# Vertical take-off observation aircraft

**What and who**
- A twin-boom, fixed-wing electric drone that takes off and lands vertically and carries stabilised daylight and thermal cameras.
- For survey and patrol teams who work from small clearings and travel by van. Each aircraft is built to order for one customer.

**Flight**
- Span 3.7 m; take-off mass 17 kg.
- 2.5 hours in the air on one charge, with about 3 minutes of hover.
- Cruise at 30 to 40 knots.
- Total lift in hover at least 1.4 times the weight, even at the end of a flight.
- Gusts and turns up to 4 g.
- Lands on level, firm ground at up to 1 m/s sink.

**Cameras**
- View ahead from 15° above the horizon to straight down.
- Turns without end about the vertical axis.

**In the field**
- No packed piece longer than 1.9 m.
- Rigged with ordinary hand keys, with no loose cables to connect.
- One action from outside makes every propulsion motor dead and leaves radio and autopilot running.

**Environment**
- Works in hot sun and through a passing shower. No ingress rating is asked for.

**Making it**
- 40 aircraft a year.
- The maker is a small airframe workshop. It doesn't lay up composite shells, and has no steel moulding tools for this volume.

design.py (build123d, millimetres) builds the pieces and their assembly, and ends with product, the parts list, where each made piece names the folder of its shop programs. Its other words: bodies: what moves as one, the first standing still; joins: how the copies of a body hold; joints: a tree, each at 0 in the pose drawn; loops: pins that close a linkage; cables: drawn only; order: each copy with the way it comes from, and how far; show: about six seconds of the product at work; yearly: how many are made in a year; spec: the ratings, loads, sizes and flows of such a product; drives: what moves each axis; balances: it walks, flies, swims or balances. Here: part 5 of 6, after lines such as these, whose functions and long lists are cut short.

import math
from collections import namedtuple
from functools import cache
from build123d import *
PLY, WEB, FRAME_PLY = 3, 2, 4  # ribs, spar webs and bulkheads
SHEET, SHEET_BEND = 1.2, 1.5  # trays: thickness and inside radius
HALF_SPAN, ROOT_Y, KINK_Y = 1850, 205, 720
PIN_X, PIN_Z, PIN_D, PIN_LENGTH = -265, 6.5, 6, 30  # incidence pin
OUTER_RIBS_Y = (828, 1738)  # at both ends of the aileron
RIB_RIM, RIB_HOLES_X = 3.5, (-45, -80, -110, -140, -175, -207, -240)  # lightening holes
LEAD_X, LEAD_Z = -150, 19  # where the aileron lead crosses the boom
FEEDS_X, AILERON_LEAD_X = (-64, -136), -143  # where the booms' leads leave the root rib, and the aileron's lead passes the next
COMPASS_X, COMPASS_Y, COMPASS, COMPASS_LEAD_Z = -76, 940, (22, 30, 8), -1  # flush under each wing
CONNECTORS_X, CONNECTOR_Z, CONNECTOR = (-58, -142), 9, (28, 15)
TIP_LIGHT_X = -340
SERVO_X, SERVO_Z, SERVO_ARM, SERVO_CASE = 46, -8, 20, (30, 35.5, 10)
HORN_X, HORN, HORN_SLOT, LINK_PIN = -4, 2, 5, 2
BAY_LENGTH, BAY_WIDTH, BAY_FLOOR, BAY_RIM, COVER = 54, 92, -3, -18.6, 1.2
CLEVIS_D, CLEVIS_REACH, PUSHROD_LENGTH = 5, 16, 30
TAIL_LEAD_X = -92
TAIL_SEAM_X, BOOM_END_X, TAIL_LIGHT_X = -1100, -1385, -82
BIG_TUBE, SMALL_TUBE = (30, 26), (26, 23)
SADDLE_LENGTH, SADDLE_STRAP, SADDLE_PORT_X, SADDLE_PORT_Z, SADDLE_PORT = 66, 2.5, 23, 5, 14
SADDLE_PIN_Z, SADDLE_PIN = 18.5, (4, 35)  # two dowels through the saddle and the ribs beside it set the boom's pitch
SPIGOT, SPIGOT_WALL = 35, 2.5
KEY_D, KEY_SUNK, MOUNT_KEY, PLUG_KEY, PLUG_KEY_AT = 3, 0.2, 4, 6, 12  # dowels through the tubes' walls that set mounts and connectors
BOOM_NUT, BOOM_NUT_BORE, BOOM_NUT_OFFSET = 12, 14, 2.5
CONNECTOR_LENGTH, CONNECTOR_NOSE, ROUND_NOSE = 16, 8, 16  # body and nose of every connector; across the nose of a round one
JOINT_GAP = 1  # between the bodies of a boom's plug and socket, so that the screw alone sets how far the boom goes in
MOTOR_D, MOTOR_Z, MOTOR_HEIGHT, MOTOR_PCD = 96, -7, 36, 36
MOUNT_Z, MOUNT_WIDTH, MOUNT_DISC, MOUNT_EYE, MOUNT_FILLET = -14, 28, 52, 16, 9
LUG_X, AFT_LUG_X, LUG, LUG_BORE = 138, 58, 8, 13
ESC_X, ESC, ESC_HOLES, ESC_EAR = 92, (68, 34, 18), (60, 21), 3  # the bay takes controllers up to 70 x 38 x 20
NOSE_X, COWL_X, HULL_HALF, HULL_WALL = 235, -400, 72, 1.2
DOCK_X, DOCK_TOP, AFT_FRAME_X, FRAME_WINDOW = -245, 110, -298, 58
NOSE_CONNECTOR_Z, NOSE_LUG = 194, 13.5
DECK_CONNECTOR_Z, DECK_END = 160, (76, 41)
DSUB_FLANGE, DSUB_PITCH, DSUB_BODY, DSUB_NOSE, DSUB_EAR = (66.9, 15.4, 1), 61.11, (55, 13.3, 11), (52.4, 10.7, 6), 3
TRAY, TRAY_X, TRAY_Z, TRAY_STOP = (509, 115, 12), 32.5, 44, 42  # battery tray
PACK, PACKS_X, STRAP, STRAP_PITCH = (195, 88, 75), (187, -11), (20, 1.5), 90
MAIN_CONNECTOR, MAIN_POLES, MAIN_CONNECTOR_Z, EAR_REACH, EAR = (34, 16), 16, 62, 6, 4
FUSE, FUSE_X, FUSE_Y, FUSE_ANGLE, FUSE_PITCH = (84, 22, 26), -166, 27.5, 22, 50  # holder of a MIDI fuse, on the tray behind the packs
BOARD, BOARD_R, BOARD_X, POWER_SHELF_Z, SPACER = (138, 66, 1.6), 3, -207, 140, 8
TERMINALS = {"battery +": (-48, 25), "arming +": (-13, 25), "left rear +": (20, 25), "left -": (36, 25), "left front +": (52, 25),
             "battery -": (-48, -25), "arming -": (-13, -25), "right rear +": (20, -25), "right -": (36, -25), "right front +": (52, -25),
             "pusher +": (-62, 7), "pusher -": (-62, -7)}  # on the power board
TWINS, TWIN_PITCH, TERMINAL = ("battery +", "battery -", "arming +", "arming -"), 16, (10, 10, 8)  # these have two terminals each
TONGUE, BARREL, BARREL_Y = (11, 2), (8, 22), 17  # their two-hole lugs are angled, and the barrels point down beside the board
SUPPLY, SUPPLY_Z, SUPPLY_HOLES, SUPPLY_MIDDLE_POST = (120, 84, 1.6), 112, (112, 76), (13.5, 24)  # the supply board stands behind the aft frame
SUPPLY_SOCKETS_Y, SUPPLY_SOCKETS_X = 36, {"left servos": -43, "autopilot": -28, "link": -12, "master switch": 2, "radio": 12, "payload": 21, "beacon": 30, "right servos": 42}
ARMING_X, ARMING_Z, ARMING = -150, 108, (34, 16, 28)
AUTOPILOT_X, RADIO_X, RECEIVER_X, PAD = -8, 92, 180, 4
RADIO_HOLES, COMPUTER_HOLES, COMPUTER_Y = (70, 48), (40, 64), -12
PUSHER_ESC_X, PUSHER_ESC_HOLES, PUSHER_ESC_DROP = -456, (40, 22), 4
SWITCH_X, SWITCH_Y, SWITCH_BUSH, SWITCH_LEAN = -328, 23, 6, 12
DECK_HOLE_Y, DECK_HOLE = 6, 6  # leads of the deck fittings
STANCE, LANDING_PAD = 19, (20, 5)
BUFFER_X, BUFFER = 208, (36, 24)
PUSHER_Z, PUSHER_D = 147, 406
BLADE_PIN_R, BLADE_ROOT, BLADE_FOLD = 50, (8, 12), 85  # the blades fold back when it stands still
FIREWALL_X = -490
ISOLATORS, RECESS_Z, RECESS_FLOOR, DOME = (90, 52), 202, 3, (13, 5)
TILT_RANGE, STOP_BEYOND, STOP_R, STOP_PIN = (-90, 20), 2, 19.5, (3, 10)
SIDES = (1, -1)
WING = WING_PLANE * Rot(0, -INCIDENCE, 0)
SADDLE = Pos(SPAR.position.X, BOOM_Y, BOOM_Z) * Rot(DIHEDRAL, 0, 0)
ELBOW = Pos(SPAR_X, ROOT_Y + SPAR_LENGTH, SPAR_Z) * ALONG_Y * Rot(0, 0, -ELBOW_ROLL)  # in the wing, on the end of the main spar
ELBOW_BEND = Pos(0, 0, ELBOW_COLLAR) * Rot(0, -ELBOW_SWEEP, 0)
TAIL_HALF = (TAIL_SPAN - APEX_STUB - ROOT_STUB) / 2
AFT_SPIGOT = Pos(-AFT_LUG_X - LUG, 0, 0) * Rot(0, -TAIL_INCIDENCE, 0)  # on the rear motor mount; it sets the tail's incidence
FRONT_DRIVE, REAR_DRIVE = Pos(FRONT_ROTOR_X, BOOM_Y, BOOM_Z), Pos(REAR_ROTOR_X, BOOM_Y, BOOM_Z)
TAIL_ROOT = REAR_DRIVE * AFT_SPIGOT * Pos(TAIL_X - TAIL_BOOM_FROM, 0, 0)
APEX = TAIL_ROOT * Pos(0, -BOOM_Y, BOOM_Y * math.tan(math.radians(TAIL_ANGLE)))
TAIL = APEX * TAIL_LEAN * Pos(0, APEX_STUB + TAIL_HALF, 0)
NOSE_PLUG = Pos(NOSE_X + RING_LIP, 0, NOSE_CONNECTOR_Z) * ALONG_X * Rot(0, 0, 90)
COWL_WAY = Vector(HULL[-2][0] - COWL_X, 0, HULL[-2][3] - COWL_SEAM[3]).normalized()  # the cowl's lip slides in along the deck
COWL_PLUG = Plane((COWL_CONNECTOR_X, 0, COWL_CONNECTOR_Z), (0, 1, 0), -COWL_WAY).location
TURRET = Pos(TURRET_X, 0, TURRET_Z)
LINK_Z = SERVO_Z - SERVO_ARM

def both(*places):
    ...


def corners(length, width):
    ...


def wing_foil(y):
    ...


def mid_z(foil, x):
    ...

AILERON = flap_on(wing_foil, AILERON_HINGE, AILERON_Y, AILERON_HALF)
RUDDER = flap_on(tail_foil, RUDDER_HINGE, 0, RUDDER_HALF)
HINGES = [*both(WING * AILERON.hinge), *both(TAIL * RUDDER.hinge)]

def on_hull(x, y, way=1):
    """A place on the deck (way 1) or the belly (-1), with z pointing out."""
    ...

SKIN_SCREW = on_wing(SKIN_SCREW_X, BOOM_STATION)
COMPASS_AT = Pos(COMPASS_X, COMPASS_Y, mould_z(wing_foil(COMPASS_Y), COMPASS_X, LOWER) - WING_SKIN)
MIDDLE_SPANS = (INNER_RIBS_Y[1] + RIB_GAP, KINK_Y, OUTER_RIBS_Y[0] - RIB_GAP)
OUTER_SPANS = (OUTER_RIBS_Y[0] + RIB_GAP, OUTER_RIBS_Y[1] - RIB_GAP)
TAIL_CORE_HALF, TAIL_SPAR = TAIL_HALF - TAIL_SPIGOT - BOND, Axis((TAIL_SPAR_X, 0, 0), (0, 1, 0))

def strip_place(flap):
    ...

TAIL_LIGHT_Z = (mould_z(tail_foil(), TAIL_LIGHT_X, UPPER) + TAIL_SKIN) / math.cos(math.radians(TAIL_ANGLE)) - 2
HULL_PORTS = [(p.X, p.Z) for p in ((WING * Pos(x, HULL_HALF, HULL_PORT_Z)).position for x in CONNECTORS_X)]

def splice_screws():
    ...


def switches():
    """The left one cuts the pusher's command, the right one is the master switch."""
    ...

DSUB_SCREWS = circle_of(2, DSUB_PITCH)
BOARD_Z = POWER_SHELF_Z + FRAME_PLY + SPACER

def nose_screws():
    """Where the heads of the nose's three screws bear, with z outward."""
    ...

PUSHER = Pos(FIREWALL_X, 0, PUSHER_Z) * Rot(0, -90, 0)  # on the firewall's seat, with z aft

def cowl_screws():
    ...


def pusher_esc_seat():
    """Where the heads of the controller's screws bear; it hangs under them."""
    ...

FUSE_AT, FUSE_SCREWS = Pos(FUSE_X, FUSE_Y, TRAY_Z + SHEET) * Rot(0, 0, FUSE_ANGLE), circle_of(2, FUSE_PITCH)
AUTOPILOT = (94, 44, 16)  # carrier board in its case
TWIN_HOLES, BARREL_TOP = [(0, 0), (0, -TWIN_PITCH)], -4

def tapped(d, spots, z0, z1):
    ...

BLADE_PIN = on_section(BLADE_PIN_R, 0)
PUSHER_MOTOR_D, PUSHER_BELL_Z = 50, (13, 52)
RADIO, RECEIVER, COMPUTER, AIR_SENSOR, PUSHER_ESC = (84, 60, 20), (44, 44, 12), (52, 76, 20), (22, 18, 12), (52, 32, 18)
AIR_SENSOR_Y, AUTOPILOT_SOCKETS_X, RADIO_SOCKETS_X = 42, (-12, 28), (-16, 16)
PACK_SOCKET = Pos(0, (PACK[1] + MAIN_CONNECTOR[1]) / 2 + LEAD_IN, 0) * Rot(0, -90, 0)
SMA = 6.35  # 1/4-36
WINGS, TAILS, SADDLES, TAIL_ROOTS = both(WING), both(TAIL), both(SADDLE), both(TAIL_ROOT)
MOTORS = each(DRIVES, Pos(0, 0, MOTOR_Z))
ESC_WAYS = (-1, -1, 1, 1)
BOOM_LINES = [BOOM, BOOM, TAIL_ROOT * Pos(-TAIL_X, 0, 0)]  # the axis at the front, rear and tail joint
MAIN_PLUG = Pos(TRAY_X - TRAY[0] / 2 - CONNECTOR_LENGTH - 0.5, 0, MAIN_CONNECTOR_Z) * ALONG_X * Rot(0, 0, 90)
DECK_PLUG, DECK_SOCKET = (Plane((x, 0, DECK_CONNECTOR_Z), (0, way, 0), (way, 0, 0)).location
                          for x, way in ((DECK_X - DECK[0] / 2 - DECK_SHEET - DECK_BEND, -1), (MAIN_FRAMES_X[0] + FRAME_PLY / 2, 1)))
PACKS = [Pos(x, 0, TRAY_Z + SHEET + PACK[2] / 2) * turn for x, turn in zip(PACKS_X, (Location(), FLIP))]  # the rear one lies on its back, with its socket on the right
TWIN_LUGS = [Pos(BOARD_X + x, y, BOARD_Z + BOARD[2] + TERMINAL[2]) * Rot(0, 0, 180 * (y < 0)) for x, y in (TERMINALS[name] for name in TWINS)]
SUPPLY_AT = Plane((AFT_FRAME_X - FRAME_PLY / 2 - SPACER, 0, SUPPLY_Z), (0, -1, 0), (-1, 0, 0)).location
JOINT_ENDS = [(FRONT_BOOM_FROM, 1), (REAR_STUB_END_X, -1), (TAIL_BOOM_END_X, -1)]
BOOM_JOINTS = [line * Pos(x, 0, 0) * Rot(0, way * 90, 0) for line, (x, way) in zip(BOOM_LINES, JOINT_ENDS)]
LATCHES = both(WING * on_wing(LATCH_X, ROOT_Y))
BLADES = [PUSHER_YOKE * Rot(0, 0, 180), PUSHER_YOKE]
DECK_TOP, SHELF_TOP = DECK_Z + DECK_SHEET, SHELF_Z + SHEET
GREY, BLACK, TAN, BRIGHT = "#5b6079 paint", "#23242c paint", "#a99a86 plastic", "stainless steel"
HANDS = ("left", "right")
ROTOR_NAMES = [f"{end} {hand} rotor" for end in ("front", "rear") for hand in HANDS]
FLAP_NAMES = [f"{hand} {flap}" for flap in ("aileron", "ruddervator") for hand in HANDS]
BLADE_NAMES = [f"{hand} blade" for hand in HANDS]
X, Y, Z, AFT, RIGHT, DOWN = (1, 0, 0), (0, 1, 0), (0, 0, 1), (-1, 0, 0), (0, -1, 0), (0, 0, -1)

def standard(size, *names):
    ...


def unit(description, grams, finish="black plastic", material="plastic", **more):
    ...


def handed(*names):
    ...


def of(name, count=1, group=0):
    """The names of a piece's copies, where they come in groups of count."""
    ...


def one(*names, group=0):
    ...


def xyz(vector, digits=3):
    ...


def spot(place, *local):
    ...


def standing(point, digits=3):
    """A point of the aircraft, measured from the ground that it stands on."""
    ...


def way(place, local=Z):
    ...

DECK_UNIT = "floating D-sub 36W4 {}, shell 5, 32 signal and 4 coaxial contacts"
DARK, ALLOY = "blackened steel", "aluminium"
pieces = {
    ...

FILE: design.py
    **{f"Deck {half}": unit(DECK_UNIT.format(half), 16, threads=tapped(3, DSUB_SCREWS, 0, DSUB_EAR)) for half in ("plug", "socket")},
    "Main fuse": unit("MIDI fuse 58 V 175 A in a covered holder that takes both lugs", 48, threads=tapped(3, FUSE_SCREWS, 0, 6.5)),
    "Twin terminal": unit("board terminal M4, 85 A", 5, BRIGHT, "brass", threads=tapped(4, [(0, 0)], TERMINAL[2], 1)),
    "Twin lug": unit(f"crimp lug 6 AWG at 90 degrees, two holes {TWIN_PITCH} apart", 12, BRIGHT, "copper"),
    "Arming socket": unit("anti-spark arming switch socket 200 A", 24, GREY),
    "Arming plug": unit("latching arming loop plug 200 A with pull ring", 20, GREY),
    **{name: unit("toggle switch 63 V DC 6 A", 5, BRIGHT, "steel", threads=[{"male": True, "d": SWITCH_BUSH, "pitch": 0.75, "from": [0, 0, 5], "to": [0, 0, -1]}])
       for name in ("Master switch", "Pusher switch")},
    **{f"{where} {half}": unit(f"floating panel {half}, 2 x 60 A and 9 signal contacts", 10) for where in ("Wing", "Nose", "Cowl") for half in ("socket", "plug")},
    **{f"{size} boom {half}": unit(f"round {half} insert {tube[1]} mm, 2 x 60 A and 5 signal contacts, all floating", 9)
       for size, tube in (("Large", BIG_TUBE), ("Small", SMALL_TUBE)) for half in ("socket", "plug")},
    "Autopilot": unit("flight controller board in its case, 5 V 3 W, with two inertial units and barometer", 75, "#c8641e plastic"),
    "Radio": unit("video and command radio 12 V 12 W", 130, DARK, ALLOY, threads=tapped(3, corners(*RADIO_HOLES), 0, 6.5)),
    "Satellite receiver": unit("GNSS receiver 5 V 1 W", 30),
    "Payload computer": unit("video processor 12 V 8 W", 95, DARK, ALLOY, threads=tapped(3, corners(*COMPUTER_HOLES), 0, 6.5)),
    "Airspeed sensor": unit("differential pressure sensor, CAN, 5 V", 8),
    "Compass": unit("potted three-axis compass, CAN, 5 V", 7, GREY),  # 330 from the booms' leads and the servo, 870 from the battery
    "Height sensor": unit("laser rangefinder 5 V 0.7 W", 16),
    "Satellite antenna": unit("helical GNSS antenna", 22, GREY),
    "Telemetry antenna": unit("flat telemetry antenna", 30, TAN),
    "Beacon": unit("LED strobe 12 V 1 W", 6, GREY),
    "Antenna socket": unit("SMA bulkhead socket", 3, "brass", "brass", threads=[{"male": True, "d": SMA, "pitch": 0.706, "from": [0, 0, 8], "to": [0, 0, -3]}]),
    "Antenna nut": unit("SMA nut 1/4-36", 0.5, "brass", "brass", threads=[{"male": False, "d": SMA, "pitch": 0.706, "from": [0, 0, 0], "to": [0, 0, 2]}]),
    "Sealing washer": unit("domed sealing washer M4, {} x {}".format(*DOME), 0.7, material="nylon"),
    "Whip antenna": unit("SMA whip antenna 2.4 GHz", 9, threads=[{"male": False, "d": SMA, "pitch": 0.706, "from": [0, 0, 0], "to": [0, 0, 7]}]),
    "Pitot probe": unit("pitot-static probe 5 mm", 6, BRIGHT, ALLOY),
    "Board spacer": unit("hexagon spacer M3 x 8", 1, "brass", "brass", threads=tapped(3, [(0, 0)], 0, SPACER)),
    "Boom washer": unit(f"saddle washer M4 for a {BIG_TUBE[0]} mm tube", 0.3, material="nylon"),
    "Nose buffer": unit("hollow rubber buffer {} x {}".format(*BUFFER), 10, "black rubber", "rubber EPDM"),
    "Landing pad": {"bought": "FOOT {}x{}".format(*LANDING_PAD)},
    **{name: unit("LED 3 mm with built-in resistor, 5 to 12 V", 0.2, "clear") for name in ("Tip light", "Tail light")},
    **{name: {"bought": "INSERT M3x5"} for name in ("Tray insert", "Hatch insert", "Firewall insert")},
    "Latch insert": {"bought": "INSERT M3x4"},
    "Nose insert": {"bought": "INSERT M4x6"},
    **standard("BEARING 6801", "Tilt bearing inner", "Tilt bearing outer"),
    **standard("CLINCH M4", "Deck nut", "Shelf nut"),
    **standard("ISO4762 M4x45", "Frame bolt"),
    **standard("ISO7089 M4", "Frame washer", "Gear washer"),
    **standard("ISO10511 M4", "Frame nut", "Gear nut"),
    **standard("ISO7089 M8", "Pusher washer"),
    **standard("ISO7040 M8", "Pusher nut"),
    **standard("ISO4035 M6x0.75", "Switch nut"),
    **standard("ISO4032 M2.5", "Rod nut"),
    **standard("ISO7380 M2.5x6", "Tilt stator screw", "Tilt rotor screw"),
    **standard("ISO7380 M3x5", "Board screw", "Ear screw"),
    **standard("ISO7380 M3x6", "Latch screw", "Tray screw", "Fuse screw", "Radio screw", "Computer screw", "Pan stator screw", "Pan rotor screw"),
    **standard("ISO7380 M3x8", "Spacer screw", "Dock screw", "Pusher controller screw", "Lift controller screw", "Firewall screw"),
    **standard("ISO7380 M3x10", "Spinner screw"),
    **standard("ISO7380 M3x16", "Rear hatch screw"),
    **standard("ISO7380 M3x20", "Hatch screw"),
    **standard("ISO7380 M4x8", "Nose screw", "Isolator screw", "Pusher motor screw", "Handle screw", "Lug screw"),
    **standard("ISO7380 M4x10", "Deck screw", "Shelf screw"),
    **standard("ISO7380 M4x12", "Boom bolt", "Turret bolt"),
    **standard("ISO7380 M4x18", "Rotor screw"),
    **standard("ISO7380 M4x45", "Gear screw"),
    **standard("ISO10642 M4x12", "Lift motor screw"),
    **standard("ISO7045 M2x5", "Slip ring screw"),
    **standard("ISO7045 M2x6", "Camera screw"),
    **standard("TAPPING 2.2x6.5", "Servo screw", "Cover screw", "Axle screw", "Cheek screw", "Splice screw", "Skin screw"),
    **standard("TAPPING 2.9x9.5", "Cowl screw", "Ball screw"),
    **standard("TAPPING 2.9x13", "Pod screw", "Trim screw"),
    **standard(f"ROD M2.5x{PUSHROD_LENGTH}", "Pushrod"),
    **standard(f"ISO2338 {LINK_PIN}x{CLEVIS_D}", "Clevis pin"),
    **standard(f"ISO2338 {PIN_D}x{PIN_LENGTH}", "Incidence pin"),
    **standard("ISO2338 {}x{}".format(*SADDLE_PIN), "Saddle dowel"),
    **standard(f"ISO2338 {KEY_D}x{PLUG_KEY}", "Socket dowel", "Plug dowel"),
    **standard(f"ISO2338 {KEY_D}x{MOUNT_KEY}", "Mount dowel"),
    **standard("ISO2338 {}x{}".format(*STOP_PIN), "Tilt stop"),
}


def flap_parts(k):
    """Upper skin, lower skin, web, horn and end ribs of a control surface."""
    side = k % 2
    if k < 2:
        return [*one(*(handed(name)[side] for name in ("aileron top", "aileron bottom"))), *one("Aileron web", "Aileron horn", "Aileron inner rib", "Aileron outer rib", group=side)]
    return [*one("Ruddervator outer skin", "Ruddervator inner skin", "Ruddervator web", "Ruddervator horn", group=side), *of("Ruddervator rib", 2, side)]


def fixed_parts(k):
    """Upper skin, lower skin, web and hinge strip in front of it."""
    side = k % 2
    if k < 2:
        return [*one(*(handed(name)[side] for name in ("wing top", "wing bottom"))), *one("Wing web", "Aileron hinge", group=side)]
    return one("Tail outer skin", "Tail inner skin", "Tail web", "Ruddervator hinge", group=side)


def wing_cores(side):
    return one(*(handed(f"{where} core")[side] for where in ("inner", "middle", "outer")))


def drive_parts(k):
    """Mount, upper pod half and lower pod half of a lift drive."""
    end = "Front" if k < 2 else "Rear"
    return one(f"{end} motor mount", f"{end} pod top", f"{end} pod bottom", group=k % 2)


def mount_dowels(k):
    return of("Mount dowel", 1, k) if k < 2 else of("Mount dowel", 2, k - 1)


def joint_parts(joint, side):
    """Socket and its dowel, plug and its dowel, and the nut of the front, rear or tail joint of a boom."""
    socket_copy, plug_copy = (one(f"{size} boom {half}", group=side + 2 * (joint == 2))[0]
                              for size, half in zip((("Large", "Small"), ("Small", "Large"), ("Small", "Small"))[joint], ("socket", "plug")))
    socket_dowel, plug_dowel, nut_copy = one("Socket dowel", "Plug dowel", "Boom nut", group=2 * joint + side)
    return socket_copy, socket_dowel, plug_copy, plug_dowel, nut_copy


bodies = {
    "airframe": one("Left fuselage half"),
    **{name: [*one("Lift bell", "Rotor cap", group=k), *one(name.capitalize()), *of("Rotor screw", 2, k)] for k, name in enumerate(ROTOR_NAMES)},
    "pusher": one("Pusher bell", "Spinner plate", "Pusher propeller", "Pusher washer", "Pusher nut", "Spinner", "Spinner screw"),
    **{name: of("Pusher blade", 1, k) for k, name in enumerate(BLADE_NAMES)},
    **{name: flap_parts(k) for k, name in enumerate(FLAP_NAMES)},
    **{f"{name} arm": of("Servo arm", 1, k) for k, name in enumerate(FLAP_NAMES)},
    **{f"{name} rod": [*of("Pushrod", 1, k), *of("Rod nut", 2, k), *of("Clevis", 2, k), *of("Clevis pin", 2, k)] for k, name in enumerate(FLAP_NAMES)},
    "yoke": [*one("Yoke", "Pan rotor", "Slip ring rotor", "Slip ring coupling", "Tilt stator", "Tilt axle", "Axle bush", "Tilt bearing inner", "Tilt stop"), *of("Pan rotor screw", 4),
             *of("Tilt stator screw", 3), *of("Axle screw", 3), *of("Cheek cap", 2), *of("Cheek screw", 4)],
    "ball": [*one("Ball front", "Ball back", "Tilt rotor", "Tilt bearing outer", "Day camera", "Thermal camera", "Day window", "Thermal window"),
             *one("Gimbal controller", "Trim weight", "Trim screw"), *of("Tilt rotor screw", 3), *of("Ball screw", 2), *of("Camera screw", 4)],
}

joins = []


def join(how, onto, copies):
    joins.extend([copy, base, how] for base in onto for copy in copies)


# Screws in metal threads have no join here: those without a lock nut are set with threadlocker, those undone in the field have a nylon patch
HALVES = one(*handed("fuselage half"))
join("glue", HALVES, [*one("Front main frame", "Rear main frame", "Dock frame", "Aft frame", "Power shelf", "Nose ring", "Landing skid", "Satellite antenna", "Telemetry antenna", "Beacon"),
                      *one("Cowl frame", "Gear doubler", "Keel tape", "Nose buffer", "Hatch seal")])
join("glue", HALVES[:1], [HALVES[1], "Arming socket-1"])
join("glue", one("Rear main frame"), one("Hatch sill"))
join("glue", one("Aft frame"), one("Hatch sill", group=1))
join("glue", one("Gear spring"), of("Landing pad", 2))
for clamp, pad in zip(of("Gear clamp", 2), of("Gear pad", 2)):
    join("glue", [clamp, "Gear spring-1"], [pad])
join("glue", one("Cowl frame"), one("Cowl socket"))
join("glue", one("Cowl"), one("Cowl plug", "Cowl plate"))
join("solder", one("Power board"), of("Twin terminal", 8))
join("glue", one("Nose ring"), one("Nose socket"))
join("glue", one("Nose"), one("Nose plug"))
join("press", one("Arming socket"), one("Arming plug"))  # its spring contacts and its latch hold it, and it pulls out by its ring
# The knurled inserts are melted in with an iron
join("press", one("Nose ring"), [*of("Nose insert", 3), *of("Tray insert", 2)])
join("press", one("Hatch sill"), of("Hatch insert", 2))
join("press", one("Hatch sill", group=1), one("Hatch insert", group=2))
join("press", one("Cowl"), of("Firewall insert", 4))
join("press", one("Avionics deck"), of("Deck nut", 6))
join("press", one("Payload shelf"), of("Shelf nut", 4))
# These light units are stuck on with adhesive tape or silicone, and peel off to be changed
join("glue", one("Battery tray"), one("Pack pad"))
join("glue", one("Avionics deck"), one("Autopilot pad", "Satellite receiver"))
join("glue", one("Autopilot pad"), one("Autopilot"))
join("glue", one("Payload shelf"), one("Airspeed sensor"))
join("glue", one("Cowl"), one("Height sensor"))
join("glue", one("Day camera"), one("Gimbal controller"))
for core, compass_copy in zip(one(*handed("outer core")), of("Compass", 2)):
    join("glue", [core], [compass_copy])

join("glue", one("Yoke"), one("Slip ring coupling", "Tilt stop"))
join("glue", one("Slip ring coupling"), one("Slip ring rotor"))
join("glue", one("Pitot mast"), one("Nose", "Pitot probe"))
join("press", one("Tilt axle"), one("Axle bush"))  # the cheek cap keeps it from creeping out
join("glue", one("Ball front"), one("Day window", "Thermal window", "Tilt bearing outer"))
join("glue", one("Tail apex"), [*one("Tail light"), *of("Tail spar", 2), *of("Tail outer skin", 2), *of("Tail inner skin", 2)])
for k in range(2):
    join("tie", one("Battery pack", group=k), of("Battery strap", 2, k))  # closed by hook and loop
    join("press", one("Battery pack", group=k), one("Pack plug", group=k))  # its spring contacts and its latch hold it
    join("glue", one("Battery tray"), of("Battery strap", 2, k))  # under the tray, so that a strap stays in its slots when a pack is changed
    stub, tail_root, wing_top, wing_bottom = one(*(handed(name)[k] for name in ("stub", "tail root", "wing top", "wing bottom")))
    root_rib, spar, elbow, outer_spar, saddle = one("Root rib", "Main spar", "Spar elbow", "Outer spar", "Boom saddle", group=k)
    inner_ribs, outer_ribs, cores = of("Inner rib", 2, k), one("Outer rib A", "Outer rib B", group=k), wing_cores(k)
    join("glue", [HALVES[k]], [stub, *one("Longeron", "Deck ledge", "Whip lug", group=k), *one(handed("battery rail")[k])])
    join("glue", one("Longeron", group=k), one("Deck ledge", group=k))
    join("glue", [stub, "Carry-through-1"], one("Wing joiner", group=k))
    join("glue", [stub], of("Wing socket", 2, k))
    join("glue", [root_rib], [*of("Wing plug", 2, k), *one("Incidence pin", group=k)])
    for base, latch_insert in zip((stub, root_rib), of("Latch insert", 2, k)):
        join("press", [base], [latch_insert])
    join("glue", [spar], [root_rib, saddle, *inner_ribs, outer_ribs[0], elbow, *cores[:2]])
    join("glue", [outer_spar], [elbow, outer_ribs[1], cores[2]])
    join("glue", [saddle], [*one("Front sleeve", "Rear stub tube", "Boom bridge", group=k), *inner_ribs])
    join("glue", [saddle, *inner_ribs], of("Saddle dowel", 2, k))
    join("glue", [wing_top], [root_rib, *inner_ribs, *outer_ribs, *cores, *one("Boom bridge", "Tip rib", group=k)])
    join("glue", [wing_bottom], [wing_top, inner_ribs[1], *outer_ribs, *cores[1:], *one("Tip rib", group=k)])
    join("glue", one("Inner wing bottom", group=k), [wing_top, root_rib, inner_ribs[0], cores[0]])
    join("glue", [wing_top, *one("Inner wing bottom", group=k)], one("Inner wing tape", group=k))
    join("glue", [wing_top, wing_bottom], one(handed("wing tape")[k]))
    join("glue", one("Tip rib", group=k), one("Tip light", group=k))
    join("glue", one("Tail spar", "Tail outer skin", "Tail inner skin", group=k), [tail_root, *one("Tail core", group=k)])
    join("glue", one("Tail outer skin", group=k), one("Tail inner skin", group=k))
    join("glue", one("Tail outer skin", "Tail inner skin", group=k), one("Tail tape", group=k))
    sleeve, front_boom, stub_tube, rear_boom, tail_boom = one("Front sleeve", "Front boom", "Rear stub tube", "Rear boom", "Tail boom", group=k)
    for joint, (socket_tube, plug_tube, inner_tube) in enumerate(((sleeve, front_boom, front_boom), (stub_tube, rear_boom, stub_tube), (tail_boom, tail_root, tail_boom))):
        socket_copy, socket_dowel, plug_copy, plug_dowel, nut_copy = joint_parts(joint, k)
        join("glue", [socket_tube], [socket_copy, socket_dowel])
        join("glue", [plug_tube], [plug_copy, plug_dowel])
        join("glue", [inner_tube], [nut_copy])
    join("glue", [stub_tube], one("Boom collar", group=k))
    for tube, dowel in zip((front_boom, rear_boom, tail_boom), mount_dowels(k) + mount_dowels(k + 2)):
        join("glue", [tube], [dowel])
    join("glue", one("Front motor mount", group=k), [front_boom, *one("Front pod bottom", group=k)])
    join("glue", one("Rear motor mount", group=k), [rear_boom, tail_boom, *one("Rear pod bottom", group=k)])
for k in range(4):
    top, bottom, *frame = flap_parts(k)
    fixed_top, fixed_bottom, fixed_web, strip = fixed_parts(k)
    join("glue", [top, bottom], frame)
    join("glue", [top], [bottom])
    join("glue", [fixed_top, top], [strip])
    join("glue", [fixed_top, fixed_bottom, *one("Servo bay", group=k)], [fixed_web])
    for fork, pin in zip(of("Clevis", 2, k), of("Clevis pin", 2, k)):
        join("press", [fork], [pin])


def hinge(name, on, place, axis=Z, **more):
    return {"name": name, "type": "hinge", "on": on, "moves": name, "at": standing(place.position), "axis": way(place, axis), **more}


THROWS = [(-28, 22), (-28, 22), (-20, 28), (-20, 28)]  # trailing edge up is positive
joints = [
    *(hinge(name, "airframe", place) for name, place in zip(ROTOR_NAMES, MOTORS)),
    hinge("pusher", "airframe", PUSHER),
    *(hinge(name, "pusher", place * BLADE_PIN, range=[0, BLADE_FOLD], holds_by="load") for name, place in zip(BLADE_NAMES, BLADES)),  # they fly out as it turns
    *(hinge(name, "airframe", HINGES[k], Y, range=list(THROWS[k]), flexes=fixed_parts(k)[3]) for k, name in enumerate(FLAP_NAMES)),
    *(hinge(f"{name} arm", "airframe", place * Pos(SERVO_X, 0, SERVO_Z), Y) for name, place in zip(FLAP_NAMES, HINGES)),
    *(hinge(f"{name} rod", f"{name} arm", place * Pos(SERVO_X, 0, LINK_Z), Y) for name, place in zip(FLAP_NAMES, HINGES)),
    hinge("pan", "airframe", TURRET, moves="yoke"),
    hinge("tilt", "yoke", TURRET, RIGHT, moves="ball", range=list(TILT_RANGE)),
]
loops = [{"between": [f"{name} rod", name], "at": standing(spot(place, HORN_X, 0, LINK_Z)), "axis": way(place, Y)} for name, place in zip(FLAP_NAMES, HINGES)]
RPM = 6  # degrees a second
LIFT_RPM = (5500, 6000)  # front and rear
drives = [
    *({"joint": name, "by": one("Lift stator", "Lift bell", group=k), "rated": 1.5, "peak": 3, "speed": LIFT_RPM[k // 2] * RPM} for k, name in enumerate(ROTOR_NAMES)),
    {"joint": "pusher", "by": one("Pusher stator", "Pusher bell"), "rated": 1, "peak": 1.7, "speed": 7000 * RPM},
    *({"joint": name, "by": one("Servo case", "Servo arm", group=k), "rated": 0.6, "peak": 1.4, "speed": 280} for k, name in enumerate(FLAP_NAMES)),  # through arm and horn, 20 to 28
    {"joint": "pan", "by": one("Pan stator", "Pan rotor"), "rated": 0.12, "peak": 0.25, "speed": 120},
    {"joint": "tilt", "by": one("Tilt stator", "Tilt rotor"), "rated": 0.08, "peak": 0.15, "speed": 120},
]


def put(copies, source=None, travel=30):
    step = {"put": [copies] if isinstance(copies, str) else copies}
    return step if source is None else {**step, "from": list(source), "travel": travel}


def put_each(copies, places, travel=30):
    return [put(copy, way(place), travel) for copy, place in zip(copies, places)]


def group(name, source, travel, *steps):
    return [{"group": name, "steps": list(steps)}, put(f"@{name}", source, travel)]


def back(direction):
    return [-v for v in direction]


def flap_steps(k):
    """Servo, control surface, link and cover."""
    top, bottom, web_copy, horn_copy, *ribs = flap_parts(k)
    up, down, aft, along = (way(HINGES[k], local) for local in (Z, DOWN, AFT, Y))
    link = [put(copy, end) for name in ("Rod nut", "Clevis") for copy, end in zip(of(name, 2, k), (back(aft), aft))]
    return [
        *group(FLAP_NAMES[k], way(HINGES[k] * flap_tilt(k), AFT), 100, put(top), put(web_copy, down), put([horn_copy, *ribs], down, 40), put(bottom, down, 40)),
        put(one("Servo case", "Servo arm", group=k), down), put(of("Servo screw", 2, k), down),
        *group(f"{FLAP_NAMES[k]} rod", down, 30, put(one("Pushrod", group=k)), *link),
        put(of("Clevis pin", 2, k), along, 8),
        put(one("Servo cover", group=k), down), put(of("Cover screw", 4, k), down),
    ]


def flap_tilt(k):
    flap = AILERON if k < 2 else RUDDER
    return flap.hinge.inverse() * strip_place(flap)


def wing_steps(k):
    top, bottom, web_copy, strip = fixed_parts(k)
    out, up, swept = way(WINGS[k], (0, SIDES[k], 0)), way(WINGS[k]), way(both(WING * ELBOW * ELBOW_BEND)[k])
    ribs, inboard, down = of("Inner rib", 2, k), back(out), back(up)
    front, rear = joint_parts(0, k), joint_parts(1, k)
    return group(
        f"{HANDS[k]} wing", out, 230, put(one("Main spar", group=k)),
        put(one("Boom saddle", group=k), out, 270), put(ribs[0], inboard, 420), put(ribs[1], out, 240), put(of("Saddle dowel", 2, k), out, 50),
        put(one("Outer rib A", group=k), out, 40), put(one("Spar elbow", group=k), out, 60),
        put(one("Outer spar", group=k), swept, 60), put(one("Outer rib B", group=k), swept),
        *group(f"{HANDS[k]} root rib", inboard, 30, put(one("Root rib", group=k)), put([*of("Wing plug", 2, k), *one("Incidence pin", group=k)], inboard),
               put(of("Latch insert", 2, k)[1], way(LATCHES[k]))),
        put(one("Front sleeve", group=k), X, 50), put(one("Rear stub tube", group=k), AFT, 50), put([rear[4], *one("Boom collar", group=k)], AFT, 140),
        put(front[0], X, 190), put(rear[0], AFT), put([front[1], rear[1]], DOWN),
        put([*wing_cores(k), *one("Boom bridge", group=k)], up, 40), put(web_copy, way(HINGES[k], AFT)), put(top, up, 60),
        put(one("Skin screw", group=k), way(both(WING * SKIN_SCREW)[k])), put([*one("Inner wing tape", group=k), *one(handed("wing tape")[k])], down),
        *group(f"{HANDS[k]} tip", out, 20, put(one("Tip rib", group=k)), put(one("Tip light", group=k), inboard)),
        put([strip, *one("Servo bay", group=k)], way(HINGES[k], DOWN), 40), put([bottom, *one("Inner wing bottom", group=k)], down, 40), put(one("Compass", group=k), down),
        *flap_steps(k))


def boom_steps(k):
    mount, pod_top, pod_bottom = drive_parts(k)
    side, aft = k % 2, way(TAIL_ROOT, AFT)
    _, _, plug_copy, plug_dowel, nut_copy = joint_parts(k // 2, side)
    tail_socket, tail_dowel, _, _, tail_nut = joint_parts(2, side)
    front = [put(one("Front boom", group=side), AFT, 50), put(nut_copy, AFT, 50), put(plug_copy, AFT)]
    rear = [put(one("Rear boom", group=side), X, 50), put(plug_copy, X, 150),
            put(one("Tail boom", group=side), aft, 50), put(tail_nut, aft, 100), put(tail_socket, aft), put(tail_dowel, way(TAIL_ROOT, DOWN))]
    return [
        *group(ROTOR_NAMES[k].replace("rotor", "boom"), X if k < 2 else AFT, 180, put(mount), *(front if k < 2 else rear),
               put(plug_dowel, DOWN), put(mount_dowels(k), Y), put(pod_bottom, DOWN, 40),
               put([*one("Lift stator", "Lift winding", "Lift bell", group=k), *of("Lift bearing", 2, k)], Z), put(one("Lift controller", group=k), Z),
               put(of("Lift motor screw", 4, k), DOWN, 40), put(of("Lift controller screw", 2, k), Z), put(pod_top, Z, 50), put(of("Pod screw", 4, k), DOWN)),
        put(one("Boom washer", group=k), Z), put(one("Boom bolt", group=k), Z),
    ]


def tail_steps(k):
    outer, inner, web_copy, strip = fixed_parts(k + 2)
    out, up = way(TAILS[k], (0, SIDES[k], 0)), way(TAILS[k])
    _, _, plug_copy, plug_dowel, _ = joint_parts(2, k)
    return [
        put(one("Tail spar", group=k), out, 70), put(one("Tail core", group=k), up), put(one(handed("tail root")[k]), out, 60),
        put(plug_copy, way(TAIL_ROOT, X), 120), put(plug_dowel, way(TAIL_ROOT, DOWN)),
        put(web_copy, way(HINGES[k + 2], AFT)), put(outer, up), put(one("Tail tape", group=k), back(up)),
        put([strip, *one("Servo bay", group=k + 2)], way(HINGES[k + 2], DOWN), 40), put(inner, back(up)),
        *flap_steps(k + 2),
    ]


def switch_steps(k, name):
    """The lever leans, so it passes the skin's hole and the nut along its own line."""
    bush, lever = (Vector(way(switches()[k] * Rot(0, -lean, 0))) for lean in (0, SWITCH_LEAN))
    return [{"put": one(name), "path": [xyz(-7 * bush), xyz(-25 * lever)]}, {"put": one("Switch nut", group=k), "path": [xyz(5.5 * bush), xyz(25 * lever)]}]


def side_steps(k):
    out = way(WINGS[k], (0, SIDES[k], 0))
    return [
        put(one("Wing joiner", group=k), out, 100),
        *group(f"{HANDS[k]} stub", out, 380, put(one(handed("stub")[k])), put(of("Wing socket", 2, k), out), put(of("Latch insert", 2, k)[0], way(LATCHES[k]))),
        *group(f"{HANDS[k]} whip", (0, SIDES[k], 0), 20, put(one("Whip lug", group=k)),
               {"put": one("Antenna socket", group=k), "path": [[0, 0, -12], [0, -30 * SIDES[k], 0]]}, put(one("Antenna nut", group=k), Z), put(one("Whip antenna", group=k), Z)),
    ]


turret_steps = group(
    "turret", DOWN, 120, put("Yoke-1"), put("Slip ring coupling-1", Z), put(one("Pan stator", "Pan rotor"), Z), put(of("Pan rotor screw", 4), DOWN, 60),
    *group("gimbal plate", Z, 30, put("Gimbal plate-1"), put(of("Isolator", 4), Z), put(of("Isolator screw", 4), DOWN)),
    put(of("Pan stator screw", 4), Z), put(one("Slip ring case", "Slip ring rotor"), Z, 40), put(of("Slip ring screw", 3), Z),
    *group("ball", DOWN, 110, put("Ball front-1"), put(one("Tilt stator", "Tilt rotor"), Y), put(of("Tilt rotor screw", 3), RIGHT, 10),
           put(one("Tilt bearing inner", "Tilt bearing outer"), RIGHT), put(one("Day camera", "Thermal camera"), AFT, 80),
           put([*of("Camera screw", 4), *one("Day window", "Thermal window")], X), put("Gimbal controller-1", AFT),
           *group("ball back", AFT, 30, put("Ball back-1"), put("Trim weight-1", X, 40), put("Trim screw-1", X, 40)), put(of("Ball screw", 2), AFT, 40)),
    put(of("Tilt stator screw", 3), Y), put(one("Tilt axle", "Tilt stop"), RIGHT), put([*of("Axle screw", 3), "Axle bush-1"], RIGHT),
    put("Cheek cap-1", Y), put("Cheek cap-2", RIGHT), put(of("Cheek screw", 2), Y), put(of("Cheek screw", 2, 1), RIGHT))

order = [
    put(HALVES[0]), put(one("Keel tape", "Left battery rail"), RIGHT, 100),
    *group("main frames", RIGHT, 180, put("Carry-through-1"),
           *group("front frame", X, 30, put("Front main frame-1"), put("Deck socket-1", X), put(of("Dock screw", 2, 1), AFT)), put("Rear main frame-1", AFT),
           put(of("Frame washer", 4)[::2], X), put(of("Frame bolt", 2), X, 60), put(of("Frame washer", 4)[1::2], AFT), put(of("Frame nut", 2), AFT)),
    *group("nose ring", RIGHT, 160, put("Nose ring-1"), *put_each(of("Nose insert", 3), nose_screws()), put(of("Tray insert", 2), Z), put("Nose socket-1", X)),
    *group("dock", RIGHT, 160, put("Dock frame-1"), put("Main socket-1", X), put(of("Dock screw", 2), AFT)),
    *group("aft frame", RIGHT, 160, put("Aft frame-1"), put(of("Board spacer", 6, 1), AFT), put(of("Spacer screw", 6, 1), X)),
    *group("cowl frame", RIGHT, 160, put("Cowl frame-1"), put("Cowl socket-1", way(COWL_PLUG))), put("Gear doubler-1", RIGHT, 120),
    *switch_steps(0, "Pusher switch"),
    *group("power shelf", RIGHT, 160, put("Power shelf-1"), put(of("Board spacer", 6), Z), put(of("Spacer screw", 6), DOWN)),
    put([*of("Longeron", 2), *of("Hatch sill", 2), *of("Deck splice", 2), "Right battery rail-1"], RIGHT, 160), put(of("Deck ledge", 2), RIGHT, 160),
    *group("right half", RIGHT, 110, put(HALVES[1]), *switch_steps(1, "Master switch")),
    *put_each(of("Splice screw", 8), splice_screws()),
    put(of("Hatch insert", 3), Z), put("Arming socket-1", Y), put(one("Satellite antenna", "Telemetry antenna", "Beacon"), Z),
    put(one("Landing skid", "Nose buffer"), DOWN, 40),
    *group("gear", DOWN, 50, put("Gear spring-1"), put([*of("Gear pad", 2), *of("Landing pad", 2)], DOWN), put(of("Gear clamp", 2), DOWN)),
    put(of("Gear screw", 4), DOWN, 50), put(of("Gear washer", 4), Z, 15), put(of("Gear nut", 4), Z, 15),
    *side_steps(0), *side_steps(1),
    *group("power board", Z, 100, put("Power board-1"), put(of("Twin terminal", 8), Z)), put(of("Board screw", 6), Z, 60),
    *({"put": of("Twin lug", 4)[k::2], "path": [[0, 0, 32], [0, -22 * side, 0], [0, 0, 70]]} for k, side in enumerate(SIDES)),
    put(of("Lug screw", 8), Z), put("Supply board-1", AFT, 110), put(of("Board screw", 6, 1), AFT),
    *group("avionics", X, 360, put("Avionics deck-1"), put(of("Deck nut", 3), RIGHT, 10), put(of("Deck nut", 3, 1), Y, 10), put("Deck plug-1", AFT), put(of("Ear screw", 2, 1), X),
           put(one("Autopilot pad", "Radio", "Satellite receiver"), Z), put("Autopilot-1", Z), put(of("Radio screw", 4), DOWN)),
    put(of("Deck screw", 3), Y), put(of("Deck screw", 3, 1), RIGHT),
    *group("cowl", xyz(-COWL_WAY, 6), 40, put("Cowl-1"), put(of("Firewall insert", 4), AFT, 80), put("Height sensor-1", DOWN),
           put("Cowl plug-1", xyz(COWL_WAY, 6)), put("Cowl plate-1", way(pusher_esc_seat())),
           {"put": ["Pusher controller-1"], "path": [[0, 0, -40], [100, 0, 0]]}, put(of("Pusher controller screw", 4), way(pusher_esc_seat())),
           *group("pusher motor", AFT, 90, put("Firewall-1"), put(one("Pusher stator", "Pusher bell"), AFT), put(of("Pusher motor screw", 4), X)),
           put(of("Firewall screw", 4), AFT, 80)),
    *put_each(of("Cowl screw", 6), cowl_screws()),
    put("Spinner plate-1", AFT, 45), put(["Pusher propeller-1", *of("Pusher blade", 2)], AFT, 45), *(put(copy, AFT, 45) for copy in bodies["pusher"][3:]),
    put("Hatch seal-1", Z), put("Hatch-1", Z), put(of("Hatch washer", 2), Z), put([*of("Hatch screw", 2), "Rear hatch screw-1"], Z),
    *wing_steps(0), *wing_steps(1),
    *(step for k in range(2) for step in (put(one("Wing latch", group=k), way(LATCHES[k])), put(of("Latch screw", 2, k), way(LATCHES[k])))),
    *(step for k in range(4) for step in boom_steps(k)),
    *group("tail", way(TAIL_ROOT, AFT), 130, put("Tail apex-1"), put("Tail light-1", way(APEX)), *tail_steps(0), *tail_steps(1)),
    put(of("Boom washer", 2, 2), way(TAIL_ROOT)), put(of("Boom bolt", 2, 2), way(TAIL_ROOT)),
    *group("battery", X, 540, put("Battery tray-1"), put("Main plug-1", AFT), put([*of("Ear screw", 2), "Tray handle-1"], X), put([*of("Handle screw", 2), "Pack pad-1"], AFT),
           put([*of("Battery pack", 2), "Main fuse-1"], Z, 50), put(of("Fuse screw", 2), DOWN), put(of("Pack plug", 2), AFT, 12), {"put": of("Battery strap", 4), "in_place": "tied"}),
    put(of("Tray screw", 2), Z),
    *group("nose", X, 110, put("Nose-1"), put("Nose plug-1", AFT, 60), put("Pitot mast-1", X), put("Pitot probe-1", X, 40),
           *group("payload shelf", AFT, 130, put("Payload shelf-1"), put(of("Shelf nut", 2), RIGHT, 10), put(of("Shelf nut", 2, 1), Y, 10),
                  put(one("Payload computer", "Airspeed sensor"), Z), put(of("Computer screw", 4), DOWN)),
           put(of("Shelf screw", 2), Y), put(of("Shelf screw", 2, 1), RIGHT), *turret_steps, put(of("Sealing washer", 4), Z), put(of("Turret bolt", 4), Z)),
    *put_each(of("Nose screw", 3), nose_screws()),
    put(one(*(name.capitalize() for name in ROTOR_NAMES)), Z), put(of("Rotor cap", 4), Z), put(of("Rotor screw", 8), Z),
    put("Arming plug-1", Y),
]


# Rails
#   Battery, 44 V and 50.4 V when full: two 6S packs, each on a plug of the tray's harness, in series through a 175 A fuse, the main plug and the shunts of
#     the power board, in 6 AWG. 60 A in hover, 9 A in cruise, 163 A for seconds with all five motors at their peak
#   Motors, 44 V: from the battery rail through the arming plug, then a 50 A fuse for each of the five controllers
#   Converters, 44 V: from the battery rail through an 8 A fuse, the link to the supply board, and the master switch
#   7.4 V, 5 A, twice: U1 for the left aileron and ruddervator, U2 for the right, with a 3 A fuse and its own pins for each servo (2 A peak)
#   12 V, 2 A: converter U3, for payload computer and turret behind a 2 A fuse, and for the beacon behind a 0.5 A fuse
#   5 V, 2 A: converter U4, for the autopilot, which feeds the receiver, both compasses, and the airspeed and height sensors
#   12 V, 1 A: converter U5, for the radio alone
# Loads
#   Lift motors: each has its controller in its pod, fed by a 12 AWG pair. It limits the battery's current to 31 A in front and 37 A behind, and the phases'
#     to 57 A, which gives the peak torque; the Hall sensor parks the blades. On empty packs, 36 V, a front rotor still gives 71 N, and a rear one 73 N at 5900 rpm
#   Pusher motor: controller in the cowl, 12 AWG pair, 27 A from the battery and 36 A in the phases. Its command runs through the left toggle, which is off
#     for all work on the ground; in flight the autopilot lets it run only while height sensor and barometer both read over 2 m. It is run up on a trestle
#   Each controller has its own DShot pair from the autopilot, each servo its own PWM core. All five controllers brake electrically
#   The compasses and the airspeed sensor share one CAN pair, which branches at the deck's socket
#   Servos: driver and encoder are inside. A position light hangs on a servo's lead, behind that servo's fuse
#   Stop: the operator's kill switch stops all five motors over the radio; pulling the arming plug then makes them dead, and leaves the avionics live
#   Wings, booms, tail, nose, cowl, battery tray and avionics deck each mate their connector as they slide home
#   Turret: the controller in the ball holds the line of sight by its gyro, commands the drivers in both motors over a serial pair, and sends both pictures
#     by Ethernet. The slip ring's 12 ways are 8 to the ball (12 V, Ethernet, serial) and 4 to the tilt motor (12 V, serial)
# The leads run in braided sleeve where they cross an edge, and are laced to the frames, beside the power board and never over its terminals
PLUS, MINUS, SIGNAL, COAX, HOSE = "red rubber", "black rubber", "#e8e4d8 plastic", "#b0703c plastic", "clear"
MAIN_WIRE, FEED_WIRE, LOOM, LEAD, THIN_LEAD = 6.5, 4, 4, 3, 2
cables = []


def cable(d, finish, *path, cores=None, body="airframe", then=None):
    """Straight runs between the points, with bends of three diameters' radius. then: the body of the last points."""
    points = [Vector(p) for p in path]
    runs = [b - a for a, b in zip(points, points[1:])]
    last_body, count = then or (body, 0)
    on = [body] * (len(points) - count) + [last_body] * count
    through = [(on[0], points[0], runs[0])]
    for carrier, corner, before, after in zip(on[1:], points[1:], runs, runs[1:]):
        if (angle := before.get_angle(after)) > 0.5:
            setback = min(max(3.1 * d * math.tan(math.radians(angle / 2)), 2), 0.98 * before.length, 0.98 * after.length)
            through += [(carrier, corner - before.normalized() * setback, before), (carrier, corner + after.normalized() * setback, after)]
    through.append((on[-1], points[-1], runs[-1]))
    cables.append({"d": d, "finish": finish, **({"cores": cores} if cores else {}),
                   "through": [[carrier, standing(point, 2), xyz(run.normalized())] for carrier, point, run in through]})


def local(place, *points, side=1):
    """Points given on a place of the left side; with side -1, their images."""
    return [(p.X, side * p.Y, p.Z) for p in ((place * Pos(point)).position for point in points)]


def on_side(side, *points):
    return local(Location(), *points, side=side)


STUD_Z, SOCKET_TOP = BOARD_Z + BOARD[2] + 12, SUPPLY[2] + 7
PLUG_BACK, SOCKET_BACK = (MAIN_PLUG.position.X + end * CONNECTOR_LENGTH for end in (1, -1))
DECK_PLUG_BACK, DECK_SOCKET_BACK = (spot(place, 0, 0, -DSUB_BODY[2])[0] for place in (DECK_PLUG, DECK_SOCKET))
UPPER_ROW, LOWER_ROW = DECK_CONNECTOR_Z + 4, DECK_CONNECTOR_Z - 4
MOTOR_LEADS = [(LEAD, MINUS, -5, None), (LEAD, MINUS, -1.5, None), (LEAD, MINUS, 2, None), (THIN_LEAD, SIGNAL, 5.5, 3)]  # three phases and the Hall sensor
FEEDS = ((PLUS, "+", 1), (MINUS, "-", -1))


def stud(name):
    return BOARD_X + TERMINALS[name][0], TERMINALS[name][1]


def from_socket(name, lane, z, reach=12, along=0):
    """Aft out of a socket of the supply board, and up to the lane that leads forward through the aft frame."""
    start, turn = local(SUPPLY_AT, *[(SUPPLY_SOCKETS_X[name] + along, SUPPLY_SOCKETS_Y, SOCKET_TOP + run) for run in (0, reach)])
    return [start, turn, (turn[0], lane, z)]


def from_switch(k, terminal_x, drop):
    return local(switches()[k], *[(terminal_x, 0, -13.2 - run) for run in (0, drop)])


def behind(half, y, z=0, run=12):
    """The back of the cowl's socket (half -1) or plug, and a point in line with it."""
    return local(COWL_PLUG, *[(y, -z, half * (CONNECTOR_LENGTH + reach)) for reach in (0, run)])


def lug_end(name):
    return local(TWIN_LUGS[TWINS.index(name)], (0, BARREL_Y, BARREL_TOP - BARREL[1]))[0]


def from_pack(k, z):
    """Out of the upper (z 1) or lower pole of a pack's plug, and in to the pack's side."""
    x, y, middle = spot(PACKS[k] * PACK_SOCKET, 0, 0, CONNECTOR_LENGTH)
    return [(x - run, SIDES[k] * lane, middle + z * MAIN_POLES / 2) for run, lane in ((0, abs(y)), (6, abs(y)), (20, PACK_LANE))]


def to_pusher_esc(y):
    return local(pusher_esc_seat(), *[(PUSHER_ESC[0] / 2 + run, y, -PUSHER_ESC_DROP - PUSHER_ESC[2] * 0.6) for run in (15, 0)])


def under_shelf(y, lane, z):
    """From the deck's socket along under the power shelf, up through its slot, and through the upper window of the aft frame."""
    return [(DECK_SOCKET_BACK, y, LOWER_ROW), (-105, y, LOWER_ROW), (-105, y, 130), (-121 + abs(y), y, 130), (-168 + 2 * abs(y), lane, 130), (-268, lane, 130),
            (-268, math.copysign(51, y), z), (AFT_FRAME_X - 38, math.copysign(51, y), z)]


def forward(y, turn_x, lane):
    """From the deck's socket round to the side, to the lane that leads forward through the front main frame."""
    return [(DECK_SOCKET_BACK, y, LOWER_ROW), (turn_x, y, LOWER_ROW), (turn_x, lane, LOWER_ROW)]


# Battery, boards and pusher. The packs' upper poles are linked; the front pack's lower pole is plus, and goes through the fuse
PACK_LANE = PACK[1] / 2 + STRAP[1] + 4
BEHIND_PACKS, LINK_HEIGHT = PACKS_X[1] - PACK[0] / 2 - 24, from_pack(0, 1)[0][2]
cable(MAIN_WIRE, MINUS, *from_pack(0, 1), *((BEHIND_PACKS, side * PACK_LANE, LINK_HEIGHT) for side in SIDES), *from_pack(1, 1)[::-1])

BAY_IN, BAY_OUT = ((FUSE_X + (y - FUSE_Y) / math.tan(math.radians(FUSE_ANGLE)), y, MAIN_CONNECTOR_Z) for y in (PACK_LANE, MAIN_POLES / 2))
FUSE_IN, FUSE_OUT = local(FUSE_AT, *[(end * FUSE[0] / 2, 0, MAIN_CONNECTOR_Z - TRAY_Z - SHEET) for end in (1, -1)])
INTO_BAY, INTO_PLUG = [(BAY_IN[0] + 28, *BAY_IN[1:]), BAY_IN], [BAY_OUT, (PLUG_BACK, *BAY_OUT[1:])]
cable(MAIN_WIRE, PLUS, *from_pack(0, -1), (-47, *from_pack(0, -1)[-1][1:]), *INTO_BAY, FUSE_IN)
cable(MAIN_WIRE, PLUS, FUSE_OUT, *INTO_PLUG)
cable(MAIN_WIRE, MINUS, *from_pack(1, -1), *on_side(-1, *INTO_BAY, *INTO_PLUG))
for finish, pole, side in FEEDS:
    x, y, z = end = lug_end(f"battery {pole}")
    cable(MAIN_WIRE, finish, *on_side(side, *[(SOCKET_BACK - run, MAIN_POLES / 2, MAIN_CONNECTOR_Z) for run in (0, 22)], (SOCKET_BACK - 22, 25, 92)), (x, y, z - 16), end)
    x, y, z = end = lug_end(f"arming {pole}")
    cable(MAIN_WIRE, PLUS, *[(ARMING_X - side * MAIN_POLES / 2, lane, ARMING_Z) for lane in (HULL_HALF - ARMING[2], 8 if side == 1 else y)], (x, y, ARMING_Z), end)
    x, y = stud(f"pusher {pole}")
    cable(FEED_WIRE, finish, (x, y, STUD_Z), (AFT_FRAME_X - 12, y, STUD_Z), *behind(-1, side * 9)[::-1])
    cable(FEED_WIRE, finish, *behind(1, side * 9, run=7), *to_pusher_esc(side * 9))
    cable(THIN_LEAD, PLUS, *from_socket("master switch", -20, 170, 21 - 2 * side, 2 * side), *from_switch(1, 4 * side, 12)[::-1])
LINK_FROM = (BOARD_X + BOARD[0] / 2, 0, BOARD_Z + BOARD[2] + 3)
cable(LEAD, PLUS, *from_socket("link", 42, 178, 17), (-126, 42, 178), (-126, 0, 178), (-126, 0, LINK_FROM[2]), LINK_FROM, cores=5)
cable(THIN_LEAD, SIGNAL, *under_shelf(2.5, 53, 167), (AFT_FRAME_X - 46, 36, 188), *from_switch(0, 4, 14)[::-1], cores=2)
cable(THIN_LEAD, SIGNAL, *from_switch(0, -4, 8), *behind(-1, 3, 4)[::-1], cores=2)
cable(THIN_LEAD, SIGNAL, *behind(1, 3, 4, 7), *to_pusher_esc(3), cores=2)
for d, finish, y, cores in MOTOR_LEADS:
    start = spot(pusher_esc_seat(), -PUSHER_ESC[0] / 4, y, -PUSHER_ESC_DROP - PUSHER_ESC[2])
    cable(d, finish, start, (start[0], y, 94), (FIREWALL_X - 7.5, y, 96), (FIREWALL_X - 7.5, y, PUSHER_Z - PUSHER_MOTOR_D / 2), cores=cores)

# Wings, booms and tail. In a bundle, each lead has its place beside and above the middle
BUNDLE = {"+": (2.1, 0), "-": (-2.1, 0), "command": (0, 3.5), "tail": (0, -3.5), "compass": (0, -3.5)}


def to_wing(end, dx, dz, start, side):
    """Up beside the boards or the deck, and out through the stub to a wing socket."""
    x, z = HULL_PORTS[end]
    return [*start, (x + dx, start[-1][1], z + dz), (x + dx, side * 100, z + dz), *local(WING, (CONNECTORS_X[end] + 2 * dx, ROOT_Y - CONNECTOR_LENGTH, CONNECTOR_Z + min(dz, 5)), side=side)]


def in_boom(joint, lead, side, *runs):
    """Points behind a boom's socket (runs below 0) or its plug, in line with the bore of its nut."""
    (x, toward_plug), (dx, dz) = JOINT_ENDS[joint], BUNDLE[lead]
    return local(BOOM_LINES[joint], *[(x + toward_plug * (run + (CONNECTOR_LENGTH + JOINT_GAP if run > 0 else -CONNECTOR_LENGTH)), -dx, dz - BOOM_NUT_OFFSET) for run in runs], side=side)


def to_saddle(end, lead, side):
    """From a wing plug along its groove in the core, and into the saddle's port."""
    ahead, (dx, dz) = 1 - 2 * end, BUNDLE[lead]
    return [*local(WING, *[(FEEDS_X[end] + ahead * dx, y, CONNECTOR_Z + dz) for y in (ROOT_Y + CONNECTOR_LENGTH, ROOT_Y + 25)], side=side),
            *local(SADDLE, *[(ahead * (SADDLE_PORT_X + dx), y, SADDLE_PORT_Z + dz - 1) for y in (-30, -dx)], side=side)]


def to_boom(end, lead, side):
    """On through the saddle's spigot to the socket in the boom."""
    ahead, (dx, dz) = 1 - 2 * end, BUNDLE[lead]
    return [*to_saddle(end, lead, side), *local(SADDLE, (ahead * (SADDLE_LENGTH / 2 + SPIGOT), -dx, dz), side=side),
            *in_boom(end, lead, side, (-12, -110)[end], -0.01)]


def to_pod(end, lead, side):
    """From the boom's plug through the spigot of the motor mount."""
    ahead, (dx, dz) = 1 - 2 * end, BUNDLE[lead]
    return [*in_boom(end, lead, side, 0.01, 35), *local((FRONT_DRIVE, REAR_DRIVE)[end], *[(-ahead * x, -dx, dz) for x in (LUG_X + LUG + SPIGOT, LUG_X - 2)], side=side)]


def by_servo(k, *points):
    """Points measured from the hinge of a control surface, with y outboard."""
    return local((WING * AILERON.hinge, TAIL * RUDDER.hinge)[k // 2], *[(x, y, SERVO_Z) for x, y in points], side=SIDES[k % 2])


def in_ribs(x, *spans):
    return [(x, y, mid_z(wing_foil(y), x)) for y in spans]


ESC_FACE, BAY_END, KEEL_WAY_Z = ESC_X + ESC[0] / 2, BAY_WIDTH / 2 + 3, MOUNT_Z - 3.5
for k, side in enumerate(SIDES):
    (rear_x, y), (common_x, _), (front_x, _) = (stud(f"{HANDS[k]} {name}") for name in ("rear +", "-", "front +"))
    for finish, x, lane, dz in ((PLUS, front_x, 50, 2.1), (MINUS, common_x + 2.1, 54.5, -2.1)):
        cable(FEED_WIRE, finish, *to_wing(0, 0, dz, [(x, y, STUD_Z), (x + 14, side * lane, STUD_Z), (HULL_PORTS[0][0], side * lane, STUD_Z)], side))
    for finish, x, dz in ((PLUS, rear_x, 2.1), (MINUS, common_x - 2.1, -2.1)):
        cable(FEED_WIRE, finish, *to_wing(1, 0, dz, [(x, y, STUD_Z), (x, side * 56, STUD_Z), (x, side * 56, HULL_PORTS[1][1] + dz)], side))
    cable(LEAD, SIGNAL, *to_wing(0, -5.5, 0, [*forward(side * 23, -103.5, side * 42), (HULL_PORTS[0][0] - 5.5, side * 42, LOWER_ROW)], side), cores=6)
    cable(LEAD, SIGNAL, *to_wing(1, 5.5, 0, on_side(side, (DECK_SOCKET_BACK, 22, UPPER_ROW), (HULL_PORTS[1][0] + 5.5, 22, UPPER_ROW)), side), cores=4)
    cable(LEAD, PLUS, *to_wing(1, -1, 5.8, [*from_socket(f"{HANDS[k]} servos", side * 46, 192), (-260, side * 46, 192), (-200, side * 46, HULL_PORTS[1][1] + 5.8)], side), cores=4)
    cable(THIN_LEAD, SIGNAL, *to_saddle(0, "compass", side),
          *local(WING, *[(COMPASS_X, y, COMPASS_LEAD_Z) for y in (MIDDLE_SPANS[0] + 20, OUTER_SPANS[0] + 20)], spot(COMPASS_AT, 0, -COMPASS[1] / 2, COMPASS[2] / 2), side=side), cores=4)
    for end, drive in enumerate((FRONT_DRIVE, REAR_DRIVE)):
        inward = ESC_WAYS[2 * end]
        for d, finish, lead, cores in ((FEED_WIRE, PLUS, "+", None), (FEED_WIRE, MINUS, "-", None), (THIN_LEAD, SIGNAL, "command", 2)):
            dx, dz = BUNDLE[lead]
            cable(d, finish, *to_boom(end, lead, side), cores=cores)
            cable(d, finish, *to_pod(end, lead, side), *local(drive, (inward * ESC_FACE, -dx, dz - 1.5), side=side), cores=cores)
        for d, finish, y, cores in MOTOR_LEADS:
            cable(d, finish, *local(drive, *[(inward * x, y, MOTOR_Z + 1.6) for x in (ESC_X - ESC[0] / 2, MOUNT_DISC / 2 - 2)], side=side), cores=cores)
    # The ruddervator's lead dives under the rear motor, between the keels of its mount
    cable(LEAD, SIGNAL, *to_boom(1, "tail", side), cores=3)
    cable(LEAD, SIGNAL, *to_pod(1, "tail", side), *local(REAR_DRIVE, (LUG_X - 15, 0, KEEL_WAY_Z), (-42, 0, KEEL_WAY_Z), (-56, 0, -2.5), side=side),
          *local(REAR_DRIVE * AFT_SPIGOT, (-SPIGOT, 0, -2.5), side=side), *in_boom(2, "tail", side, -85, -0.01), cores=3)
    cable(LEAD, SIGNAL, *local(BOOM_JOINTS[2], (0, 0, CONNECTOR_LENGTH), side=side), *local(TAIL_ROOT, (TAIL_LEAD_X, 0, 0), side=side),
          *local(TAIL, (TAIL_LEAD_X, TAIL_CORE_HALF, 0), side=side), *by_servo(k + 2, (SERVO_X, BAY_END), *([(SERVO_X, 40.5)] if k == 0 else [(SERVO_X, 36), (32, 15), (32, -5)])), cores=3)
    cable(LEAD, SIGNAL, *local(WING, *[(LEAD_X, y, CONNECTOR_Z) for y in (ROOT_Y + CONNECTOR_LENGTH, ROOT_Y + 45)], *[(LEAD_X, y, LEAD_Z) for y in (380, MIDDLE_SPANS[0] + 10)],
                               *in_ribs(AILERON_LEAD_X, OUTER_RIBS_Y[0]), side=side),
          *by_servo(k, (SERVO_X, -BAY_END), *([(SERVO_X, -36), (32, -15), (32, 5)] if k == 0 else [(SERVO_X, -40.5)])), cores=3)
    cable(THIN_LEAD, SIGNAL, *by_servo(k, *([(SERVO_X, 40.5)] if k == 0 else [(32, -5), (32, 20), (SERVO_X, 36)]), (SERVO_X, BAY_END)),
          *local(WING, *in_ribs(RIB_HOLES_X[-1], OUTER_RIBS_Y[1], 1760), *in_ribs(TIP_LIGHT_X, 1825, HALF_SPAN - PLY - 5), side=side), cores=2)
cable(THIN_LEAD, SIGNAL, *by_servo(2, (32, 5), (32, -15), (SERVO_X, -36), (SERVO_X, -BAY_END)), *local(TAIL, (TAIL_LEAD_X, -TAIL_CORE_HALF, 0), (TAIL_LIGHT_X, -TAIL_HALF - 25, 0)),
      *local(APEX, (TAIL_LIGHT_X, 0, TAIL_LIGHT_Z - 13), (TAIL_LIGHT_X, 0, TAIL_LIGHT_Z - 4)), cores=2)

# On the avionics deck: all that leaves it goes through its plug
AUTOPILOT_Z, RADIO_Z, RECEIVER_Z, COMPUTER_Z = DECK_TOP + PAD + AUTOPILOT[2] / 2, DECK_TOP + RADIO[2] / 2, DECK_TOP + RECEIVER[2] / 2, SHELF_TOP + COMPUTER[2] / 2


def into(x, width, z, side, lane):
    """Along a lane beside a unit on the deck, and into a socket in its side."""
    return on_side(side, (x, lane, z), (x, width / 2 - 3, z))


def from_deck_plug(y, z, lane):
    return [(DECK_PLUG_BACK, y, z), (DECK_PLUG_BACK + 11, y, z), (DECK_PLUG_BACK + 28, lane, z)]


AUTOPILOT_REAR, AUTOPILOT_FRONT = (AUTOPILOT_X + x for x in AUTOPILOT_SOCKETS_X)
RADIO_REAR, RADIO_FRONT = (RADIO_X + x for x in RADIO_SOCKETS_X)
for side, cores in zip(SIDES, (12, 14)):  # supply and sensors on the left, motors and servos on the right
    cable(LOOM, SIGNAL, *on_side(side, (DECK_PLUG_BACK, 18, LOWER_ROW), (-46, 18, LOWER_ROW), (-46, 44, 148)), *into(AUTOPILOT_REAR, AUTOPILOT[1], AUTOPILOT_Z, side, 44), cores=cores)
cable(LEAD, SIGNAL, *from_deck_plug(-10, UPPER_ROW, -26), (RADIO_REAR, -42, UPPER_ROW - 4), *into(RADIO_FRONT, RADIO[1], RADIO_Z, -1, 44), cores=6)
cable(THIN_LEAD, SIGNAL, *into(AUTOPILOT_FRONT, AUTOPILOT[1], AUTOPILOT_Z, -1, 38)[::-1], *into(RADIO_REAR, RADIO[1], RADIO_Z, -1, 38), cores=3)
cable(THIN_LEAD, SIGNAL, *into(AUTOPILOT_FRONT, AUTOPILOT[1], AUTOPILOT_Z, 1, 45)[::-1], (40, 45, RECEIVER_Z - 2), *into(RECEIVER_X - 10, RECEIVER[1], RECEIVER_Z, 1, 45), cores=4)
for n, (x, width, z) in enumerate(((RECEIVER_X + 10, RECEIVER[1], RECEIVER_Z), (RADIO_FRONT, RADIO[1], RADIO_Z), (RADIO_REAR + 4, RADIO[1], RADIO_Z), (RADIO_REAR - 4, RADIO[1], RADIO_Z))):
    cable(THIN_LEAD, COAX, *from_deck_plug(8 + 3 * n, UPPER_ROW, 23 + 2.5 * n), (x - 25, 23 + 2.5 * n, UPPER_ROW), (x, 41, UPPER_ROW), *into(x, width, z, 1, 41))


# From the deck's socket through the fuselage
def to_nose(y):
    return [(NOSE_PLUG.position.X - CONNECTOR_LENGTH - run, y, NOSE_CONNECTOR_Z) for run in (20, 0)]


def to_deck_fitting(x):
    return [(x, DECK_HOLE_Y, 198), spot(on_hull(x, DECK_HOLE_Y))]
